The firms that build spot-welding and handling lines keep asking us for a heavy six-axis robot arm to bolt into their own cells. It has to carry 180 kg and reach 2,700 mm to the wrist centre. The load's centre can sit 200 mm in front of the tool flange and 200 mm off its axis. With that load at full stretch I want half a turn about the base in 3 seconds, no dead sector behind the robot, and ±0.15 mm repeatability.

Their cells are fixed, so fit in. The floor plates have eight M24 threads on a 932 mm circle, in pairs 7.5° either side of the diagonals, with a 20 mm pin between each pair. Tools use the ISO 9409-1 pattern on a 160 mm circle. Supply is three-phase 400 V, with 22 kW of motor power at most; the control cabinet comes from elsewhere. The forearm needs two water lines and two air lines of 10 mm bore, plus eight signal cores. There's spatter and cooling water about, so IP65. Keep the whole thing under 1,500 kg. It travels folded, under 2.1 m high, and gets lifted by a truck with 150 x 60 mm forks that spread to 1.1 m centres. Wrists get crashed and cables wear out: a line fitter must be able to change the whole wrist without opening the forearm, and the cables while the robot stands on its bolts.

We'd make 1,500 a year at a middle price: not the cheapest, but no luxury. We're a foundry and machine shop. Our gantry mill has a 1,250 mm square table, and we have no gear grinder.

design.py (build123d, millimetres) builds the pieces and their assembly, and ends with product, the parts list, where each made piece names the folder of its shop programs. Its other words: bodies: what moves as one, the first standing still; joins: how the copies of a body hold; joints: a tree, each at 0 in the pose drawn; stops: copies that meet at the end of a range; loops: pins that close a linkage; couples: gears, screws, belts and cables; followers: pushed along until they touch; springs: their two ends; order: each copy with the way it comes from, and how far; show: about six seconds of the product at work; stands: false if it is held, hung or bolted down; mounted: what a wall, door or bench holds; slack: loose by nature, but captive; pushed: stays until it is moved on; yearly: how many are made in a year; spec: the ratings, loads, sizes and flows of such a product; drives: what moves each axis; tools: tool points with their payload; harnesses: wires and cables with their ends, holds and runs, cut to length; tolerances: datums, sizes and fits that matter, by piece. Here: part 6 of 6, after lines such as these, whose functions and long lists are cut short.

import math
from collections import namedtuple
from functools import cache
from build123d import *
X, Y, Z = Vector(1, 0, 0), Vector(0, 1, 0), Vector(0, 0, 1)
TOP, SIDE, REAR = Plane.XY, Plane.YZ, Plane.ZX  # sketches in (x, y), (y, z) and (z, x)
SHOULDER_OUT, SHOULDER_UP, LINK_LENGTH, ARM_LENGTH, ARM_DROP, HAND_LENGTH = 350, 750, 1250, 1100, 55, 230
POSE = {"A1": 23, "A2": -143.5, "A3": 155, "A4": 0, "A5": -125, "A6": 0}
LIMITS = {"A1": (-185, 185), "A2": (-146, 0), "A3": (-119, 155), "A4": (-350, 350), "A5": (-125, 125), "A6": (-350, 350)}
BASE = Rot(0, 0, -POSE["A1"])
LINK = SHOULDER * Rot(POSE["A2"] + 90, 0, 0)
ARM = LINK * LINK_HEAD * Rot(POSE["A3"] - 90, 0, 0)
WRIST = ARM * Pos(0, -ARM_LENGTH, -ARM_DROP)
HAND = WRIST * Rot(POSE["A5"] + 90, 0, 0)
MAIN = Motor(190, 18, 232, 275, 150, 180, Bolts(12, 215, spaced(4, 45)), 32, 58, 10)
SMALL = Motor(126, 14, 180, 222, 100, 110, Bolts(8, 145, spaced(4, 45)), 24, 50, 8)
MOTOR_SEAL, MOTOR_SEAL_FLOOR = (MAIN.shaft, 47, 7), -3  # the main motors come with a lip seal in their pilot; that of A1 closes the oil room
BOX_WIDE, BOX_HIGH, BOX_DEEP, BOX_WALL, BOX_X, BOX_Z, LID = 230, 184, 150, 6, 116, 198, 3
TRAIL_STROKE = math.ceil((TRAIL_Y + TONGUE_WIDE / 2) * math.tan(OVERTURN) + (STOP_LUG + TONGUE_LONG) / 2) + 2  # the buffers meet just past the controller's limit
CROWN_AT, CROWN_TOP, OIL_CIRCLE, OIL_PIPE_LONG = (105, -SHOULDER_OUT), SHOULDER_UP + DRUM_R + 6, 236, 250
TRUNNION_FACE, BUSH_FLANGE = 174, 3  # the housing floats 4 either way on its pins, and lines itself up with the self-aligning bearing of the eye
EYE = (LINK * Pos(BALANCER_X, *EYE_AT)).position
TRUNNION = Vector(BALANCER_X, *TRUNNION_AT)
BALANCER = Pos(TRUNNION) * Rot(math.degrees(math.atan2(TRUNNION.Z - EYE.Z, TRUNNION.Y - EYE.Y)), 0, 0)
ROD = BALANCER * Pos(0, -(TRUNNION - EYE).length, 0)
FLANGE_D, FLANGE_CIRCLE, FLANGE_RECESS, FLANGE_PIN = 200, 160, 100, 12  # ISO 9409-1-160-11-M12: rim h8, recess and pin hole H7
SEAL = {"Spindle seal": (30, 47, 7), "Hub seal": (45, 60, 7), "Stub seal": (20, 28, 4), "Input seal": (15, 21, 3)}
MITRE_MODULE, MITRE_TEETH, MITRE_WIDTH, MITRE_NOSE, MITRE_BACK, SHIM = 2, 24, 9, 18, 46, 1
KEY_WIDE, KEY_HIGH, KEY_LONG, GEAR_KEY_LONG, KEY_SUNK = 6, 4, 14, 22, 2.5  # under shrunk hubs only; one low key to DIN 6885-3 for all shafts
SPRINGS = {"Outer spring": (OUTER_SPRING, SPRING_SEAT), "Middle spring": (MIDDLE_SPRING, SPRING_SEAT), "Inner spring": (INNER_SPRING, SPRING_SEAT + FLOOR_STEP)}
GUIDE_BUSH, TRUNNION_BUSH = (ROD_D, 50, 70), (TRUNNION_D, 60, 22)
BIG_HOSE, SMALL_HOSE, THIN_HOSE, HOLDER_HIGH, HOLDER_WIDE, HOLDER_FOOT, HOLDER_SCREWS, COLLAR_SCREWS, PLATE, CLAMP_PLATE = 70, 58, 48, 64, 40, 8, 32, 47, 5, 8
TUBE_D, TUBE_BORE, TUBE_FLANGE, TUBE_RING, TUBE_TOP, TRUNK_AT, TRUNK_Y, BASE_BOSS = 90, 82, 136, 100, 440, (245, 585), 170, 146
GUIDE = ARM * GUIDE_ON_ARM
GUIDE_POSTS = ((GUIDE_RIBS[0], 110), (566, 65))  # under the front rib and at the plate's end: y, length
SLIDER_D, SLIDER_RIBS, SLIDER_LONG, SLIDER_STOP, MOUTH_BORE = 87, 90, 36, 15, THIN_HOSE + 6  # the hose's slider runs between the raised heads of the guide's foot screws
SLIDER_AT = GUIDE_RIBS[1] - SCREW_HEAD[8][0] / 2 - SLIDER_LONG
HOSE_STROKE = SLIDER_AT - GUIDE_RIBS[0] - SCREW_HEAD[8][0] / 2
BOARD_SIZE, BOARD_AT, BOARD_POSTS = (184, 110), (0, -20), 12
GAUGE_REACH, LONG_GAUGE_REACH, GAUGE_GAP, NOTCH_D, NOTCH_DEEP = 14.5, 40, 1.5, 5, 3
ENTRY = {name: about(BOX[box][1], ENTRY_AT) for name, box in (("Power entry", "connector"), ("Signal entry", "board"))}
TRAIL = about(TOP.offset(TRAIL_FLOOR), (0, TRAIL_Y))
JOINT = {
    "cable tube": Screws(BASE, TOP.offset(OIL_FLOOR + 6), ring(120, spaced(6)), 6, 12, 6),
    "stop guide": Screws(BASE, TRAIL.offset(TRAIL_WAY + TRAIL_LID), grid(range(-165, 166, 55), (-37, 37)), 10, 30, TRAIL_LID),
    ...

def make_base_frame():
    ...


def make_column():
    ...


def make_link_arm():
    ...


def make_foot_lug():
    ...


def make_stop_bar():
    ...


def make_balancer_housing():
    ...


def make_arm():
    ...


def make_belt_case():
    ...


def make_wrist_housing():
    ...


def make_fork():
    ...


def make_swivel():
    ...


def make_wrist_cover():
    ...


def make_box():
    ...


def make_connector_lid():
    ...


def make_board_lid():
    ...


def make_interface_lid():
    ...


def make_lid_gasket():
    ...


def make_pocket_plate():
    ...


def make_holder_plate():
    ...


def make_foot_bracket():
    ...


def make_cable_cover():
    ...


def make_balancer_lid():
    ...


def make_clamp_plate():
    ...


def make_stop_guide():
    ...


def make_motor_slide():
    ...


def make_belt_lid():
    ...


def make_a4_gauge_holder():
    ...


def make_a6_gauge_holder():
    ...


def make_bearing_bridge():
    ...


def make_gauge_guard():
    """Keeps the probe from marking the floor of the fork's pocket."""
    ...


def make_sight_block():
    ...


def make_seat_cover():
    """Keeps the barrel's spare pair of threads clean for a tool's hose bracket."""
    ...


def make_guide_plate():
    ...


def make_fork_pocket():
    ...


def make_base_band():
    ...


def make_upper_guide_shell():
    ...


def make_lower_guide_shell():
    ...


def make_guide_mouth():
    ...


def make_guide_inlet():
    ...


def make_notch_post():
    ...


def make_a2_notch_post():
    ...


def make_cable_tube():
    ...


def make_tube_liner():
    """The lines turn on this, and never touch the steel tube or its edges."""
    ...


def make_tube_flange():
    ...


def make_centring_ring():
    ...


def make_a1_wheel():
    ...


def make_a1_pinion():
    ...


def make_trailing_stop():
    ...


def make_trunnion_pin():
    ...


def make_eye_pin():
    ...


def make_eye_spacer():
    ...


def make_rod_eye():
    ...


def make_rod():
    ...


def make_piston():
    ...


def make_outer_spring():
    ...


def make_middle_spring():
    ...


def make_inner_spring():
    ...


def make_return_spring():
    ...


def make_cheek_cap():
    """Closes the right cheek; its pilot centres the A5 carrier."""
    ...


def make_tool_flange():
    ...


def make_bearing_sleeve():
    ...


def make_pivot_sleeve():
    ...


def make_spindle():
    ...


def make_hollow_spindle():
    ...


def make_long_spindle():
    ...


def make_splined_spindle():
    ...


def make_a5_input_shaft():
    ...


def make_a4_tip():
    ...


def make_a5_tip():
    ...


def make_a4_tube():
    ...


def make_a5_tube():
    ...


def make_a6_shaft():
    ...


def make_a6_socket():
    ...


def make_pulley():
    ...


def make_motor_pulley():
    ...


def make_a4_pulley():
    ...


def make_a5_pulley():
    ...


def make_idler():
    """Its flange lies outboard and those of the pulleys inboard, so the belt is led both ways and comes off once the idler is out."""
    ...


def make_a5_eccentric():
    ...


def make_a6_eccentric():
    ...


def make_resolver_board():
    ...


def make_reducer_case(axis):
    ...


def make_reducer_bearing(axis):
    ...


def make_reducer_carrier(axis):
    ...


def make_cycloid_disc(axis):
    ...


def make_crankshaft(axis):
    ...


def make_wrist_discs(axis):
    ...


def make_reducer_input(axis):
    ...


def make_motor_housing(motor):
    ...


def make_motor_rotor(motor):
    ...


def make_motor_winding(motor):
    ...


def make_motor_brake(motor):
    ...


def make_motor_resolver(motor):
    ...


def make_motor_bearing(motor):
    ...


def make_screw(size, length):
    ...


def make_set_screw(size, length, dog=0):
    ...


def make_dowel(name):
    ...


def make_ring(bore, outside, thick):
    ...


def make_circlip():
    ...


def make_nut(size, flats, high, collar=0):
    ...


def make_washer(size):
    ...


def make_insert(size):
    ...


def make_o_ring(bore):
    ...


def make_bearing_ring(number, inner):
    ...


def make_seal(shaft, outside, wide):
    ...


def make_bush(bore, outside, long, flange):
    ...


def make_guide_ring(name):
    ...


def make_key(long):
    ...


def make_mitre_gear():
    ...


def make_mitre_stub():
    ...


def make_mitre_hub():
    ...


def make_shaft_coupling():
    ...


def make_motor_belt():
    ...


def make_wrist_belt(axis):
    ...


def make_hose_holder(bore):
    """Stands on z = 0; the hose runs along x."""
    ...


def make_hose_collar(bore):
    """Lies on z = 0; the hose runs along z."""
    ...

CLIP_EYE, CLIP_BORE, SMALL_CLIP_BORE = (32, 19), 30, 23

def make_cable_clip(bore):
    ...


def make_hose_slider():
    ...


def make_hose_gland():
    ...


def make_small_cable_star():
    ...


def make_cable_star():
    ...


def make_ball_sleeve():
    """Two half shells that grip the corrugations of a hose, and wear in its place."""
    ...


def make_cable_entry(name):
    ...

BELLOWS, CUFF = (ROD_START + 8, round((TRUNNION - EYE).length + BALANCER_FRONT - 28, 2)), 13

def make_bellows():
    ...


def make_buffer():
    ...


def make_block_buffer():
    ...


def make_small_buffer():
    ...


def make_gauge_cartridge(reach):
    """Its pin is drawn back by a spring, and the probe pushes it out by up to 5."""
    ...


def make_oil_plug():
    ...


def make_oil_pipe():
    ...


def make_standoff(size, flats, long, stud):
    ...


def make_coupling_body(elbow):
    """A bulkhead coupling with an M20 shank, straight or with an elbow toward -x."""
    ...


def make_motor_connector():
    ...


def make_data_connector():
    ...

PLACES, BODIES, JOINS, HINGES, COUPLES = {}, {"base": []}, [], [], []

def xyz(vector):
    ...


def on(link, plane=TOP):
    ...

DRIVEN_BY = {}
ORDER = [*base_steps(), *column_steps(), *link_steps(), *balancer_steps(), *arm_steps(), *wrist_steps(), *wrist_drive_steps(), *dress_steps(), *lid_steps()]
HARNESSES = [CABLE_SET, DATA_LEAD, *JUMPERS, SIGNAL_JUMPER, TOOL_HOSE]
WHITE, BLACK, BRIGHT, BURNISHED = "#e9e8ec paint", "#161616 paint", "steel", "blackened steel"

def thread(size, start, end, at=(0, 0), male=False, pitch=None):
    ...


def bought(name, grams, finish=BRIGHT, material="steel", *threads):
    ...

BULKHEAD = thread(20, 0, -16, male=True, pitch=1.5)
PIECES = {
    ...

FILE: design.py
    "Cable star": bought("five-way cable star for a 70 mm clamp", 100, "black rubber", "rubber NBR"),
    "Small cable star": bought("cable star for a 58 mm clamp", 30, "black rubber", "rubber NBR"),
    **{
        name: bought(
            f"split EMC cable entry frame size 24 B, IP66, tightened from its face, with gasket and conductive grommets for {lines}", 170, "grey paint", "PA6",
            *(thread(JOINT[name].size, 0, -14, at) for at in JOINT[name].at)
        )
        for name, lines in (("Power entry", "ten cables, four hoses and a wire"), ("Signal entry", "seven cables"))
    },
    "Hose slider": bought(f"split spring holder for a {THIN_HOSE} mm conduit", 150, "black plastic", "PA6"),
    "Ball sleeve": bought(f"split ball sleeve for a {THIN_HOSE} mm conduit", 170, "black plastic", "PA6"),
    "Hose gland": bought("cable gland M20 x 1.5 for 14 mm", 35, "chrome", "brass", thread(20, 0, -10, male=True, pitch=1.5)),
    "Bellows": {**bought("rod bellows with clips, cuffs 40 and 84", 90, "black rubber", "rubber NBR"), "flexible": True},
    "Buffer": bought("polyurethane stop buffer 42 x 36 with M10 stud", 90, "black plastic", "polyurethane", thread(10, 0, -10, male=True)),
    "Block buffer": bought("polyurethane block buffer 54 x 46 x 36 with M10 stud", 170, "black plastic", "polyurethane", thread(10, 0, -10, male=True)),
    "Small buffer": bought("polyurethane stop buffer 36 x 12 with M8 stud", 30, "black plastic", "polyurethane", thread(8, 0, -7, male=True)),
    **{
        name: bought(f"mastering gauge cartridge M8 with sprung pin and cap, reach {reach}", 35, BURNISHED, "steel", thread(8, 0, -10, male=True))
        for name, reach in (("Gauge cartridge", GAUGE_REACH), ("Long gauge cartridge", LONG_GAUGE_REACH))
    },
    "Oil plug": bought("magnetic screw plug M16", 25, BURNISHED, "steel", thread(16, 0, -12, male=True)),
    "Oil pipe": bought(f"oil pipe 16 x {OIL_PIPE_LONG} with M12 stud and cap nut", 330, "zinc steel", "steel", thread(12, 0, -10, male=True)),
    **{
        name: bought(f"hexagon standoff M8 x {long}", 2.4 * long, BURNISHED, "steel", thread(8, 0, -12, male=True), thread(8, long, long - 16)) for name,
        (_, long) in zip(("Long guide post", "Short guide post"), GUIDE_POSTS)
    },
    "Board post": bought(f"hexagon standoff M3 x {BOARD_POSTS}", 2, "brass", "brass", thread(3, 0, -LID, male=True), thread(3, BOARD_POSTS, BOARD_POSTS - 6)),
    "Water coupling": bought("self-sealing bulkhead quick coupling M20", 90, "chrome", "brass", BULKHEAD),
    "Elbow coupling": bought("elbow bulkhead coupling M20", 130, "chrome", "brass", BULKHEAD),
    "Bulkhead nut": bought("lock nut M20 x 1.5", 8, "chrome", "brass", thread(20, 0, 4, pitch=1.5)),
    "Motor connector": bought("heavy-duty panel socket size 24 B, six motor modules, 690 V 25 A", 480, "grey paint", "aluminium"),
    "Data connector": bought("M23 panel socket, 12 poles", 50, "chrome", "brass", BULKHEAD),
}

if __name__ == "__main__":
    assembly = Compound(children=[
        PLACES["Cable tube"][0] * make_cable_tube(),  # Cable tube-1
        PLACES["Tube flange"][0] * make_tube_flange(),  # Tube flange-1
        PLACES["Base frame"][0] * make_base_frame(),  # Base frame-1
        *[place * make_hose_holder(SMALL_HOSE) for place in PLACES["Small hose holder"]],  # Small hose holder
        *[place * make_washer(6) for place in PLACES["Washer M6"]],  # Washer M6
        *[place * make_oil_plug() for place in PLACES["Oil plug"]],  # Oil plug
        *[place * make_o_ring(100) for place in PLACES["O-ring 100"]],  # O-ring 100
        PLACES["A1 reducer case"][0] * make_reducer_case("A1"),  # A1 reducer case-1
        PLACES["A1 reducer carrier"][0] * make_reducer_carrier("A1"),  # A1 reducer carrier-1
        PLACES["A1 reducer input"][0] * make_reducer_input("A1"),  # A1 reducer input-1
        *[place * make_reducer_bearing("A1") for place in PLACES["A1 reducer bearing"]],  # A1 reducer bearing
        *[place * make_crankshaft("A1") for place in PLACES["A1 reducer crank"]],  # A1 reducer crank
        *[place * make_cycloid_disc("A1") for place in PLACES["A1 reducer disc"]],  # A1 reducer disc
        PLACES["O-ring 445"][0] * make_o_ring(445),  # O-ring 445-1
        PLACES["O-ring 304"][0] * make_o_ring(304),  # O-ring 304-1
        PLACES["A1 wheel"][0] * make_a1_wheel(),  # A1 wheel-1
        PLACES["Trailing stop"][0] * make_trailing_stop(),  # Trailing stop-1
        *[place * make_buffer() for place in PLACES["Buffer"]],  # Buffer
        PLACES["Stop guide"][0] * make_stop_guide(),  # Stop guide-1
        PLACES["Base band"][0] * make_base_band(),  # Base band-1
        *[place * make_box() for place in PLACES["Box"]],  # Box
        PLACES["Column"][0] * make_column(),  # Column-1
        PLACES["Tube seal"][0] * make_seal(TUBE_D, 110, 12),  # Tube seal-1
        *[place * make_gauge_cartridge(GAUGE_REACH) for place in PLACES["Gauge cartridge"]],  # Gauge cartridge
        PLACES["Long gauge cartridge"][0] * make_gauge_cartridge(LONG_GAUGE_REACH),  # Long gauge cartridge-1
        *[place * make_block_buffer() for place in PLACES["Block buffer"]],  # Block buffer
        PLACES["Notch post"][0] * make_notch_post(),  # Notch post-1
        PLACES["A4 gauge holder"][0] * make_a4_gauge_holder(),  # A4 gauge holder-1
        PLACES["A6 gauge holder"][0] * make_a6_gauge_holder(),  # A6 gauge holder-1
        PLACES["Gauge guard"][0] * make_gauge_guard(),  # Gauge guard-1
        PLACES["Seat cover"][0] * make_seat_cover(),  # Seat cover-1
        *[place * make_motor_housing(MAIN) for place in PLACES["Main motor housing"]],  # Main motor housing
        *[place * make_motor_rotor(MAIN) for place in PLACES["Main motor rotor"]],  # Main motor rotor
        *[place * make_motor_bearing(MAIN) for place in PLACES["Main motor bearing"]],  # Main motor bearing
        *[place * make_seal(*MOTOR_SEAL) for place in PLACES["Main motor seal"]],  # Main motor seal
        *[place * make_motor_winding(MAIN) for place in PLACES["Main motor winding"]],  # Main motor winding
        *[place * make_motor_brake(MAIN) for place in PLACES["Main motor brake"]],  # Main motor brake
        *[place * make_motor_resolver(MAIN) for place in PLACES["Main motor resolver"]],  # Main motor resolver
        PLACES["A1 pinion"][0] * make_a1_pinion(),  # A1 pinion-1
        *[place * make_holder_plate() for place in PLACES["Holder plate"]],  # Holder plate
        *[place * make_hose_holder(BIG_HOSE) for place in PLACES["Hose holder"]],  # Hose holder
        *[place * make_hose_collar(SMALL_HOSE) for place in PLACES["Small hose collar"]],  # Small hose collar
        *[place * make_seal(48, 70, 10) for place in PLACES["Shaft seal"]],  # Shaft seal
        PLACES["Link arm"][0] * make_link_arm(),  # Link arm-1
        PLACES["Sight block"][0] * make_sight_block(),  # Sight block-1
        PLACES["Foot bracket"][0] * make_foot_bracket(),  # Foot bracket-1
        PLACES["A2 reducer case"][0] * make_reducer_case("A2"),  # A2 reducer case-1
        PLACES["A2 reducer carrier"][0] * make_reducer_carrier("A2"),  # A2 reducer carrier-1
        PLACES["A2 reducer input"][0] * make_reducer_input("A2"),  # A2 reducer input-1
        *[place * make_reducer_bearing("A2") for place in PLACES["A2 reducer bearing"]],  # A2 reducer bearing
        *[place * make_crankshaft("A2") for place in PLACES["A2 reducer crank"]],  # A2 reducer crank
        *[place * make_cycloid_disc("A2") for place in PLACES["A2 reducer disc"]],  # A2 reducer disc
        PLACES["O-ring 361"][0] * make_o_ring(361),  # O-ring 361-1
        *[place * make_foot_lug() for place in PLACES["Foot lug"]],  # Foot lug
        PLACES["Stop bar"][0] * make_stop_bar(),  # Stop bar-1
        *[place * make_hose_collar(BIG_HOSE) for place in PLACES["Hose collar"]],  # Hose collar
        PLACES["Balancer housing"][0] * make_balancer_housing(),  # Balancer housing-1
        PLACES["Rod bush"][0] * make_bush(*GUIDE_BUSH, 4),  # Rod bush-1
        *[place * make_bush(*TRUNNION_BUSH, BUSH_FLANGE) for place in PLACES["Trunnion bush"]],  # Trunnion bush
        PLACES["Outer spring"][0] * make_outer_spring(),  # Outer spring-1
        PLACES["Middle spring"][0] * make_middle_spring(),  # Middle spring-1
        PLACES["Inner spring"][0] * make_inner_spring(),  # Inner spring-1
        PLACES["Rod"][0] * make_rod(),  # Rod-1
        PLACES["Piston"][0] * make_piston(),  # Piston-1
        PLACES["Balancer lid"][0] * make_balancer_lid(),  # Balancer lid-1
        PLACES["Bellows"][0] * make_bellows(),  # Bellows-1
        PLACES["Rod eye"][0] * make_rod_eye(),  # Rod eye-1
        PLACES["Bearing BS2 2208 inner ring"][0] * make_bearing_ring("BS2 2208", True),  # Bearing BS2 2208 inner ring-1
        PLACES["Bearing BS2 2208 outer ring"][0] * make_bearing_ring("BS2 2208", False),  # Bearing BS2 2208 outer ring-1
        PLACES["Eye spacer"][0] * make_eye_spacer(),  # Eye spacer-1
        *[place * make_trunnion_pin() for place in PLACES["Trunnion pin"]],  # Trunnion pin
        *[place * make_set_screw(10, 40) for place in PLACES["Long set screw"]],  # Long set screw
        PLACES["Eye pin"][0] * make_eye_pin(),  # Eye pin-1
        PLACES["Arm"][0] * make_arm(),  # Arm-1
        PLACES["A3 reducer case"][0] * make_reducer_case("A3"),  # A3 reducer case-1
        PLACES["A3 reducer carrier"][0] * make_reducer_carrier("A3"),  # A3 reducer carrier-1
        PLACES["A3 reducer input"][0] * make_reducer_input("A3"),  # A3 reducer input-1
        *[place * make_reducer_bearing("A3") for place in PLACES["A3 reducer bearing"]],  # A3 reducer bearing
        *[place * make_crankshaft("A3") for place in PLACES["A3 reducer crank"]],  # A3 reducer crank
        *[place * make_cycloid_disc("A3") for place in PLACES["A3 reducer disc"]],  # A3 reducer disc
        PLACES["O-ring 305"][0] * make_o_ring(305),  # O-ring 305-1
        PLACES["O-ring 182"][0] * make_o_ring(182),  # O-ring 182-1
        PLACES["Centring ring"][0] * make_centring_ring(),  # Centring ring-1
        PLACES["Wrist housing"][0] * make_wrist_housing(),  # Wrist housing-1
        PLACES["A6 shaft"][0] * make_a6_shaft(),  # A6 shaft-1
        PLACES["A6 socket"][0] * make_a6_socket(),  # A6 socket-1
        *[place * make_key(KEY_LONG) for place in PLACES["Key"]],  # Key
        *[place * make_key(GEAR_KEY_LONG) for place in PLACES["Gear key"]],  # Gear key
        PLACES["Mitre stub"][0] * make_mitre_stub(),  # Mitre stub-1
        PLACES["Mitre hub"][0] * make_mitre_hub(),  # Mitre hub-1
        PLACES["Stub shim"][0] * make_ring(30.1, 42, SHIM),  # Stub shim-1
        PLACES["Hub shim"][0] * make_ring(45.1, 55, SHIM),  # Hub shim-1
        PLACES["Circlip"][0] * make_circlip(),  # Circlip-1
        *[place * make_seal(*SEAL["Spindle seal"]) for place in PLACES["Spindle seal"]],  # Spindle seal
        PLACES["Hub seal"][0] * make_seal(*SEAL["Hub seal"]),  # Hub seal-1
        PLACES["Stub seal"][0] * make_seal(*SEAL["Stub seal"]),  # Stub seal-1
        PLACES["Input seal"][0] * make_seal(*SEAL["Input seal"]),  # Input seal-1
        *[place * make_small_buffer() for place in PLACES["Small buffer"]],  # Small buffer
        *[place * make_set_screw(5, 6) for place in PLACES["Short set screw"]],  # Short set screw
        *[place * make_bearing_ring("6205", True) for place in PLACES["Bearing 6205 inner ring"]],  # Bearing 6205 inner ring
        *[place * make_bearing_ring("6205", False) for place in PLACES["Bearing 6205 outer ring"]],  # Bearing 6205 outer ring
        PLACES["A5 tube"][0] * make_a5_tube(),  # A5 tube-1
        PLACES["A5 tip"][0] * make_a5_tip(),  # A5 tip-1
        *[place * make_mitre_gear() for place in PLACES["Mitre gear"]],  # Mitre gear
        PLACES["Fork"][0] * make_fork(),  # Fork-1
        PLACES["A4 reducer case"][0] * make_reducer_case("A4"),  # A4 reducer case-1
        PLACES["A4 reducer carrier"][0] * make_reducer_carrier("A4"),  # A4 reducer carrier-1
        PLACES["A4 reducer input"][0] * make_reducer_input("A4"),  # A4 reducer input-1
        *[place * make_reducer_bearing("A4") for place in PLACES["A4 reducer bearing"]],  # A4 reducer bearing
        PLACES["A4 reducer discs"][0] * make_wrist_discs("A4"),  # A4 reducer discs-1
        PLACES["O-ring 185"][0] * make_o_ring(185),  # O-ring 185-1
        PLACES["A4 tube"][0] * make_a4_tube(),  # A4 tube-1
        PLACES["A4 tip"][0] * make_a4_tip(),  # A4 tip-1
        PLACES["Swivel"][0] * make_swivel(),  # Swivel-1
        PLACES["Spindle"][0] * make_spindle(),  # Spindle-1
        PLACES["Hollow spindle"][0] * make_hollow_spindle(),  # Hollow spindle-1
        PLACES["Splined spindle"][0] * make_splined_spindle(),  # Splined spindle-1
        *[place * make_bearing_sleeve() for place in PLACES["Bearing sleeve"]],  # Bearing sleeve
        PLACES["A5 reducer case"][0] * make_reducer_case("A5"),  # A5 reducer case-1
        PLACES["A5 reducer carrier"][0] * make_reducer_carrier("A5"),  # A5 reducer carrier-1
        PLACES["A5 reducer input"][0] * make_reducer_input("A5"),  # A5 reducer input-1
        *[place * make_reducer_bearing("A5") for place in PLACES["A5 reducer bearing"]],  # A5 reducer bearing
        PLACES["A5 reducer discs"][0] * make_wrist_discs("A5"),  # A5 reducer discs-1
        PLACES["O-ring 191"][0] * make_o_ring(191),  # O-ring 191-1
        PLACES["A6 reducer case"][0] * make_reducer_case("A6"),  # A6 reducer case-1
        PLACES["A6 reducer carrier"][0] * make_reducer_carrier("A6"),  # A6 reducer carrier-1
        PLACES["A6 reducer input"][0] * make_reducer_input("A6"),  # A6 reducer input-1
        *[place * make_reducer_bearing("A6") for place in PLACES["A6 reducer bearing"]],  # A6 reducer bearing
        PLACES["A6 reducer discs"][0] * make_wrist_discs("A6"),  # A6 reducer discs-1
        PLACES["O-ring 169"][0] * make_o_ring(169),  # O-ring 169-1
        PLACES["Tool flange"][0] * make_tool_flange(),  # Tool flange-1
        PLACES["Cheek cap"][0] * make_cheek_cap(),  # Cheek cap-1
        PLACES["Bearing 61816 inner ring"][0] * make_bearing_ring("61816", True),  # Bearing 61816 inner ring-1
        PLACES["Bearing 61816 outer ring"][0] * make_bearing_ring("61816", False),  # Bearing 61816 outer ring-1
        PLACES["Long spindle"][0] * make_long_spindle(),  # Long spindle-1
        *[place * make_pulley() for place in PLACES["Pulley"]],  # Pulley
        PLACES["A6 wrist belt"][0] * make_wrist_belt("A6"),  # A6 wrist belt-1
        PLACES["A5 input shaft"][0] * make_a5_input_shaft(),  # A5 input shaft-1
        PLACES["A5 wrist belt"][0] * make_wrist_belt("A5"),  # A5 wrist belt-1
        PLACES["Bearing 6002 inner ring"][0] * make_bearing_ring("6002", True),  # Bearing 6002 inner ring-1
        PLACES["Bearing 6002 outer ring"][0] * make_bearing_ring("6002", False),  # Bearing 6002 outer ring-1
        PLACES["Wrist cover"][0] * make_wrist_cover(),  # Wrist cover-1
        PLACES["Bearing 3206 inner ring"][0] * make_bearing_ring("3206", True),  # Bearing 3206 inner ring-1
        PLACES["Bearing 3206 outer ring"][0] * make_bearing_ring("3206", False),  # Bearing 3206 outer ring-1
        *[place * make_bearing_ring("61905", True) for place in PLACES["Bearing 61905 inner ring"]],  # Bearing 61905 inner ring
        *[place * make_bearing_ring("61905", False) for place in PLACES["Bearing 61905 outer ring"]],  # Bearing 61905 outer ring
        PLACES["Bearing 61907 inner ring"][0] * make_bearing_ring("61907", True),  # Bearing 61907 inner ring-1
        PLACES["Bearing 61907 outer ring"][0] * make_bearing_ring("61907", False),  # Bearing 61907 outer ring-1
        *[place * make_bearing_ring("61909", True) for place in PLACES["Bearing 61909 inner ring"]],  # Bearing 61909 inner ring
        *[place * make_bearing_ring("61909", False) for place in PLACES["Bearing 61909 outer ring"]],  # Bearing 61909 outer ring
        PLACES["A4 pulley"][0] * make_a4_pulley(),  # A4 pulley-1
        *[place * make_motor_belt() for place in PLACES["Motor belt"]],  # Motor belt
        PLACES["Belt case"][0] * make_belt_case(),  # Belt case-1
        PLACES["Shaft coupling"][0] * make_shaft_coupling(),  # Shaft coupling-1
        PLACES["A5 pulley"][0] * make_a5_pulley(),  # A5 pulley-1
        *[place * make_motor_slide() for place in PLACES["Motor slide"]],  # Motor slide
        *[place * make_belt_lid() for place in PLACES["Belt lid"]],  # Belt lid
        *[place * make_idler() for place in PLACES["Idler"]],  # Idler
        PLACES["A5 eccentric"][0] * make_a5_eccentric(),  # A5 eccentric-1
        PLACES["A6 eccentric"][0] * make_a6_eccentric(),  # A6 eccentric-1
        *[place * make_dowel("wrist cover") for place in PLACES["Dowel 5x12"]],  # Dowel 5x12
        *[place * make_dowel("belt case") for place in PLACES["Dowel 8x20"]],  # Dowel 8x20
        *[place * make_motor_housing(SMALL) for place in PLACES["Wrist motor housing"]],  # Wrist motor housing
        *[place * make_motor_rotor(SMALL) for place in PLACES["Wrist motor rotor"]],  # Wrist motor rotor
        *[place * make_motor_bearing(SMALL) for place in PLACES["Wrist motor bearing"]],  # Wrist motor bearing
        *[place * make_motor_winding(SMALL) for place in PLACES["Wrist motor winding"]],  # Wrist motor winding
        *[place * make_motor_brake(SMALL) for place in PLACES["Wrist motor brake"]],  # Wrist motor brake
        *[place * make_motor_resolver(SMALL) for place in PLACES["Wrist motor resolver"]],  # Wrist motor resolver
        *[place * make_motor_pulley() for place in PLACES["Motor pulley"]],  # Motor pulley
        PLACES["Clamp plate"][0] * make_clamp_plate(),  # Clamp plate-1
        PLACES["Cable star"][0] * make_cable_star(),  # Cable star-1
        PLACES["Ball sleeve"][0] * make_ball_sleeve(),  # Ball sleeve-1
        *[place * make_small_cable_star() for place in PLACES["Small cable star"]],  # Small cable star
        PLACES["Power entry"][0] * make_cable_entry("Power entry"),  # Power entry-1
        PLACES["Signal entry"][0] * make_cable_entry("Signal entry"),  # Signal entry-1

        PLACES["Tube liner"][0] * make_tube_liner(),  # Tube liner-1
        PLACES["A2 notch post"][0] * make_a2_notch_post(),  # A2 notch post-1
        PLACES["Pivot sleeve"][0] * make_pivot_sleeve(),  # Pivot sleeve-1
        PLACES["Bearing bridge"][0] * make_bearing_bridge(),  # Bearing bridge-1
        *[place * make_guide_ring("A5 tube") for place in PLACES["A5 guide ring"]],  # A5 guide ring
        *[place * make_guide_ring("A6 shaft") for place in PLACES["A6 guide ring"]],  # A6 guide ring
        *[place * make_oil_pipe() for place in PLACES["Oil pipe"]],  # Oil pipe
        PLACES["O-ring 250"][0] * make_o_ring(250),  # O-ring 250-1
        *[place * make_cable_clip(CLIP_BORE) for place in PLACES["Cable clip"]],  # Cable clip
        PLACES["Small cable clip"][0] * make_cable_clip(SMALL_CLIP_BORE),  # Small cable clip-1
        *[place * make_standoff(8, 19, GUIDE_POSTS[0][1], 12) for place in PLACES["Long guide post"]],  # Long guide post
        *[place * make_standoff(8, 19, GUIDE_POSTS[1][1], 12) for place in PLACES["Short guide post"]],  # Short guide post
        PLACES["Guide plate"][0] * make_guide_plate(),  # Guide plate-1
        PLACES["Lower guide shell"][0] * make_lower_guide_shell(),  # Lower guide shell-1
        *[place * make_washer(8) for place in PLACES["Washer M8"]],  # Washer M8
        *[place * make_washer(10) for place in PLACES["Washer M10"]],  # Washer M10
        *[place * make_washer(16) for place in PLACES["Washer M16"]],  # Washer M16
        PLACES["Upper guide shell"][0] * make_upper_guide_shell(),  # Upper guide shell-1
        *[place * make_washer(5) for place in PLACES["Washer M5"]],  # Washer M5
        *[place * make_nut(5, 8, 4.7, 1.5) for place in PLACES["Nut M5"]],  # Nut M5
        PLACES["Guide mouth"][0] * make_guide_mouth(),  # Guide mouth-1
        PLACES["Guide inlet"][0] * make_guide_inlet(),  # Guide inlet-1
        PLACES["Hose slider"][0] * make_hose_slider(),  # Hose slider-1
        PLACES["Return spring"][0] * make_return_spring(),  # Return spring-1
        *[place * make_ring(8.4, 16, SLIDER_STOP) for place in PLACES["Spacer"]],  # Spacer
        *[place * make_insert(6) for place in PLACES["Insert"]],  # Insert
        *[place * make_set_screw(6, 16, 3) for place in PLACES["Set screw"]],  # Set screw
        *[place * make_pocket_plate() for place in PLACES["Pocket plate"]],  # Pocket plate
        *[place * make_fork_pocket() for place in PLACES["Fork pocket"]],  # Fork pocket
        PLACES["Connector lid"][0] * make_connector_lid(),  # Connector lid-1
        PLACES["Motor connector"][0] * make_motor_connector(),  # Motor connector-1
        *[place * make_nut(4, 7, 3.2, 1.8) for place in PLACES["Nut M4"]],  # Nut M4
        *[place * make_hose_gland() for place in PLACES["Hose gland"]],  # Hose gland
        *[place * make_coupling_body(False) for place in PLACES["Water coupling"]],  # Water coupling
        *[place * make_nut(20, 24, 4) for place in PLACES["Bulkhead nut"]],  # Bulkhead nut
        PLACES["Earth stud"][0] * make_screw(8, 25),  # Earth stud-1
        *[place * make_nut(8, 13, 6.8, 2.4) for place in PLACES["Nut M8"]],  # Nut M8
        PLACES["Board lid"][0] * make_board_lid(),  # Board lid-1
        *[place * make_data_connector() for place in PLACES["Data connector"]],  # Data connector
        *[place * make_standoff(3, 5.5, BOARD_POSTS, LID) for place in PLACES["Board post"]],  # Board post
        PLACES["Resolver board"][0] * make_resolver_board(),  # Resolver board-1
        PLACES["Interface lid"][0] * make_interface_lid(),  # Interface lid-1
        *[place * make_coupling_body(True) for place in PLACES["Elbow coupling"]],  # Elbow coupling
        PLACES["Cable cover"][0] * make_cable_cover(),  # Cable cover-1
        *[place * make_lid_gasket() for place in PLACES["Lid gasket"]],  # Lid gasket
        *[place * make_screw(5, 20) for place in PLACES["Painted screw M5x20"]],  # Painted screw M5x20
        *[place * make_screw(6, 16) for place in PLACES["Painted screw M6x16"]],  # Painted screw M6x16
        *[place * make_screw(8, 10) for place in PLACES["Painted screw M8x10"]],  # Painted screw M8x10
        *[place * make_screw(8, 25) for place in PLACES["Painted screw M8x25"]],  # Painted screw M8x25
        *[place * make_screw(8, 30) for place in PLACES["Painted screw M8x30"]],  # Painted screw M8x30
        *[place * make_screw(8, 35) for place in PLACES["Painted screw M8x35"]],  # Painted screw M8x35
        *[place * make_screw(10, 35) for place in PLACES["Painted screw M10x35"]],  # Painted screw M10x35
        *[place * make_screw(12, 55) for place in PLACES["Painted screw M12x55"]],  # Painted screw M12x55
        *[place * make_screw(16, 55) for place in PLACES["Painted screw M16x55"]],  # Painted screw M16x55
        *[place * make_screw(16, 60) for place in PLACES["Painted screw M16x60"]],  # Painted screw M16x60
        *[place * make_screw(16, 70) for place in PLACES["Painted screw M16x70"]],  # Painted screw M16x70
        *[place * make_screw(3, 6) for place in PLACES["Screw M3x6"]],  # Screw M3x6
        *[place * make_screw(4, 12) for place in PLACES["Screw M4x12"]],  # Screw M4x12
        *[place * make_screw(4, 16) for place in PLACES["Screw M4x16"]],  # Screw M4x16
        *[place * make_screw(4, 30) for place in PLACES["Screw M4x30"]],  # Screw M4x30
        *[place * make_screw(5, 16) for place in PLACES["Screw M5x16"]],  # Screw M5x16
        *[place * make_screw(5, 12) for place in PLACES["Screw M5x12"]],  # Screw M5x12
        *[place * make_screw(5, 20) for place in PLACES["Screw M5x20"]],  # Screw M5x20
        *[place * make_screw(6, 10) for place in PLACES["Screw M6x10"]],  # Screw M6x10
        *[place * make_screw(6, 12) for place in PLACES["Screw M6x12"]],  # Screw M6x12
        *[place * make_screw(6, 16) for place in PLACES["Screw M6x16"]],  # Screw M6x16
        *[place * make_screw(6, 20) for place in PLACES["Screw M6x20"]],  # Screw M6x20
        *[place * make_screw(6, 25) for place in PLACES["Screw M6x25"]],  # Screw M6x25
        *[place * make_screw(6, 45) for place in PLACES["Screw M6x45"]],  # Screw M6x45
        *[place * make_screw(8, 16) for place in PLACES["Screw M8x16"]],  # Screw M8x16
        *[place * make_screw(8, 50) for place in PLACES["Screw M8x50"]],  # Screw M8x50
        *[place * make_screw(8, 20) for place in PLACES["Screw M8x20"]],  # Screw M8x20
        *[place * make_screw(8, 25) for place in PLACES["Screw M8x25"]],  # Screw M8x25
        *[place * make_screw(8, 30) for place in PLACES["Screw M8x30"]],  # Screw M8x30
        *[place * make_screw(8, 35) for place in PLACES["Screw M8x35"]],  # Screw M8x35
        *[place * make_screw(8, 55) for place in PLACES["Screw M8x55"]],  # Screw M8x55
        *[place * make_screw(10, 25) for place in PLACES["Screw M10x25"]],  # Screw M10x25
        *[place * make_screw(10, 30) for place in PLACES["Screw M10x30"]],  # Screw M10x30
        *[place * make_screw(10, 40) for place in PLACES["Screw M10x40"]],  # Screw M10x40
        *[place * make_screw(10, 110) for place in PLACES["Screw M10x110"]],  # Screw M10x110
        *[place * make_screw(12, 35) for place in PLACES["Screw M12x35"]],  # Screw M12x35
        *[place * make_screw(16, 40) for place in PLACES["Screw M16x40"]],  # Screw M16x40
        *[place * make_screw(16, 65) for place in PLACES["Screw M16x65"]],  # Screw M16x65
        *[place * make_screw(16, 90) for place in PLACES["Screw M16x90"]],  # Screw M16x90
        PLACES["Screw M20x60"][0] * make_screw(20, 60),  # Screw M20x60-1
    ])

# A1, A2, A3 and A5 have a buffer at each end.
AXES = {  # from, to, plane of the turn; rated and peak torque in N m, degrees a second
    "A1": ("base", "column", TOP, 5800, 17000, 95), "A2": ("column", "link arm", on(LINK, SIDE), 5800, 17000, 95),
    "A3": ("link arm", "arm", on(ARM, SIDE), 4900, 12000, 90),
    "A4": ("arm", "fork", on(WRIST, REAR), 1250, 2700, 100), "A5": ("fork", "swivel", on(WRIST, SIDE), 1040, 2400, 120),
    "A6": ("swivel", "flange", on(HAND), 650, 1400, 185),
}
COUPLED = {"A5": {"with": "A4"}, "A6": {"with": "A4"}}  # the A6 motor turns with A5 as well

product = {
    "name": "Six-axis industrial robot, 180 kg",
    "yearly": 1500,
    "pieces": PIECES,
    "bodies": BODIES,
    "joins": JOINS,
    "joints": [
        *(
            {
                "name": axis, "type": "hinge", "on": parent, "moves": child, "at": xyz(plane.origin), "axis": xyz(plane.z_dir),
                "range": [end - POSE[axis] for end in LIMITS[axis]]
            }
            for axis,
            (parent, child, plane, *_) in AXES.items()
        ),
        {"name": "balancer swing", "type": "hinge", "on": "column", "moves": "balancer", "at": xyz(TRUNNION), "axis": xyz(X)},
        {
            "name": "balancer stroke", "type": "slide", "on": "balancer", "moves": "rod", "at": xyz(TRUNNION), "axis": xyz((EYE - TRUNNION).normalized()),
            "range": [-86, 104]
        },
        {
            "name": "trail", "type": "slide", "on": "base", "moves": "trailing stop", "at": xyz(on(BASE, TRAIL).origin), "axis": xyz(on(BASE).x_dir),
            "range": [-TRAIL_STROKE, TRAIL_STROKE]
        },
        {"name": "hose pull", "type": "slide", "on": "arm", "moves": "hose slider", "at": xyz(GUIDE.position), "axis": xyz(-on(GUIDE).y_dir), "range": [0, HOSE_STROKE]},
        {"name": "hose swing", "type": "hinge", "on": "arm", "moves": "hose end", "at": xyz(GUIDE.position), "axis": xyz(Y), "slack": True},  # it hangs from the guide's mouth
        *HINGES,
    ],
    "couples": COUPLES,
    "followers": [{"joint": "trail", "between": ["Trailing stop-1", "Column-1"], "pushed": True}],
    "loops": [{"between": ["rod", "link arm"], "at": xyz(EYE), "axis": xyz(X)}],
    "stops": [
        {"joint": "trail", "at": TRAIL_STROKE, "between": ["Buffer-1", "Base frame-1"]},
        {"joint": "trail", "at": -TRAIL_STROKE, "between": ["Buffer-2", "Base frame-1"]},
        {"joint": "A2", "at": LIMITS["A2"][1] - POSE["A2"], "between": ["Block buffer-1", "Column-1"]},
        {"joint": "A2", "at": LIMITS["A2"][0] - POSE["A2"], "between": ["Block buffer-2", "Column-1"]},
        *({"joint": "A3", "at": end - POSE["A3"], "between": [buffer, "Link arm-1"]} for end, buffer in zip(LIMITS["A3"], ("Buffer-4", "Buffer-3"))),
        *({"joint": "A5", "at": end - POSE["A5"], "between": [f"Small buffer-{k}", "Swivel-1"]} for k, end in enumerate(LIMITS["A5"], 1)),
        {"joint": "hose pull", "at": 0, "between": ["Hose slider-1", "Screw M8x35-3"]},
        {"joint": "hose pull", "at": HOSE_STROKE, "between": ["Hose slider-1", "Screw M8x35-2"]},
    ],
    "springs": [
        {
            "copy": f"{name}-1", "from": ["balancer", xyz(on(BALANCER, REAR).offset(seat).origin)],
            "to": ["rod", xyz(on(BALANCER, REAR).offset(seat + spring.fitted).origin)]
        }
        for name, (spring, seat) in SPRINGS.items()
    ] + [
        {"copy": "Return spring-1", "from": ["arm", xyz(GUIDE.position)], "to": ["hose slider", xyz(on(GUIDE, REAR).offset(SLIDER_AT).origin)]},
        # the bellows is no spring; it only stretches and folds between rod and housing
        {"copy": "Bellows-1", "from": ["rod", xyz(on(ROD, REAR).offset(BELLOWS[0]).origin)], "to": ["balancer", xyz(on(ROD, REAR).offset(BELLOWS[1]).origin)]},
    ],
    "drives": [
        {"joint": axis, "by": DRIVEN_BY[axis], "rated": rated, "peak": peak, "speed": speed, "brake": True, **COUPLED.get(axis, {})} for axis,
        (*_, rated, peak, speed) in AXES.items()
    ],
    "tools": [{"on": "Tool flange-1", "at": xyz(on(HAND).offset(HAND_LENGTH).origin), "payload_kg": 180}],
    "harnesses": HARNESSES,
    "order": ORDER,
    "show": [
        {"move": {"hose swing": 14}, "seconds": 0.4},
        {"move": {"A2": 55, "A3": -70, "A5": 125}, "seconds": 1.2},
        {"move": {"A1": -55, "A2": 92, "A3": -62, "A5": 173, "A6": 90}, "seconds": 1},
        {"move": {"A1": 10, "A2": 55, "A3": -95, "A4": 180, "A5": 85, "A6": -90}, "seconds": 1.8},
        {"move": {"A1": 80, "A2": 92, "A3": -62, "A4": 180, "A5": 77, "A6": 180}, "seconds": 1.5},
        {"move": {"A1": 40, "A2": 45, "A3": -60, "A4": 0, "A5": 100, "A6": 0}, "seconds": 1.8},
        {"move": {"A1": 0, "A2": 0, "A3": 0, "A5": 0}, "seconds": 1},
        {"move": {"hose swing": 0}, "seconds": 0.4},
    ],
    "tolerances": {"together": [["Wrist housing", "A4 gauge holder"], ["Swivel", "A6 gauge holder"], ["Fork", "Wrist cover"], ["Arm", "Belt case"]]},  # screwed up, then reamed for their dowels
    "stands": False,
    "mounted": ["Base frame-1"],
    "spec": {"grams": 1315000, "volts": 400, "watts": 22000, "mates": [["Tool flange-1", f"PCD {FLANGE_CIRCLE}"]]},
}
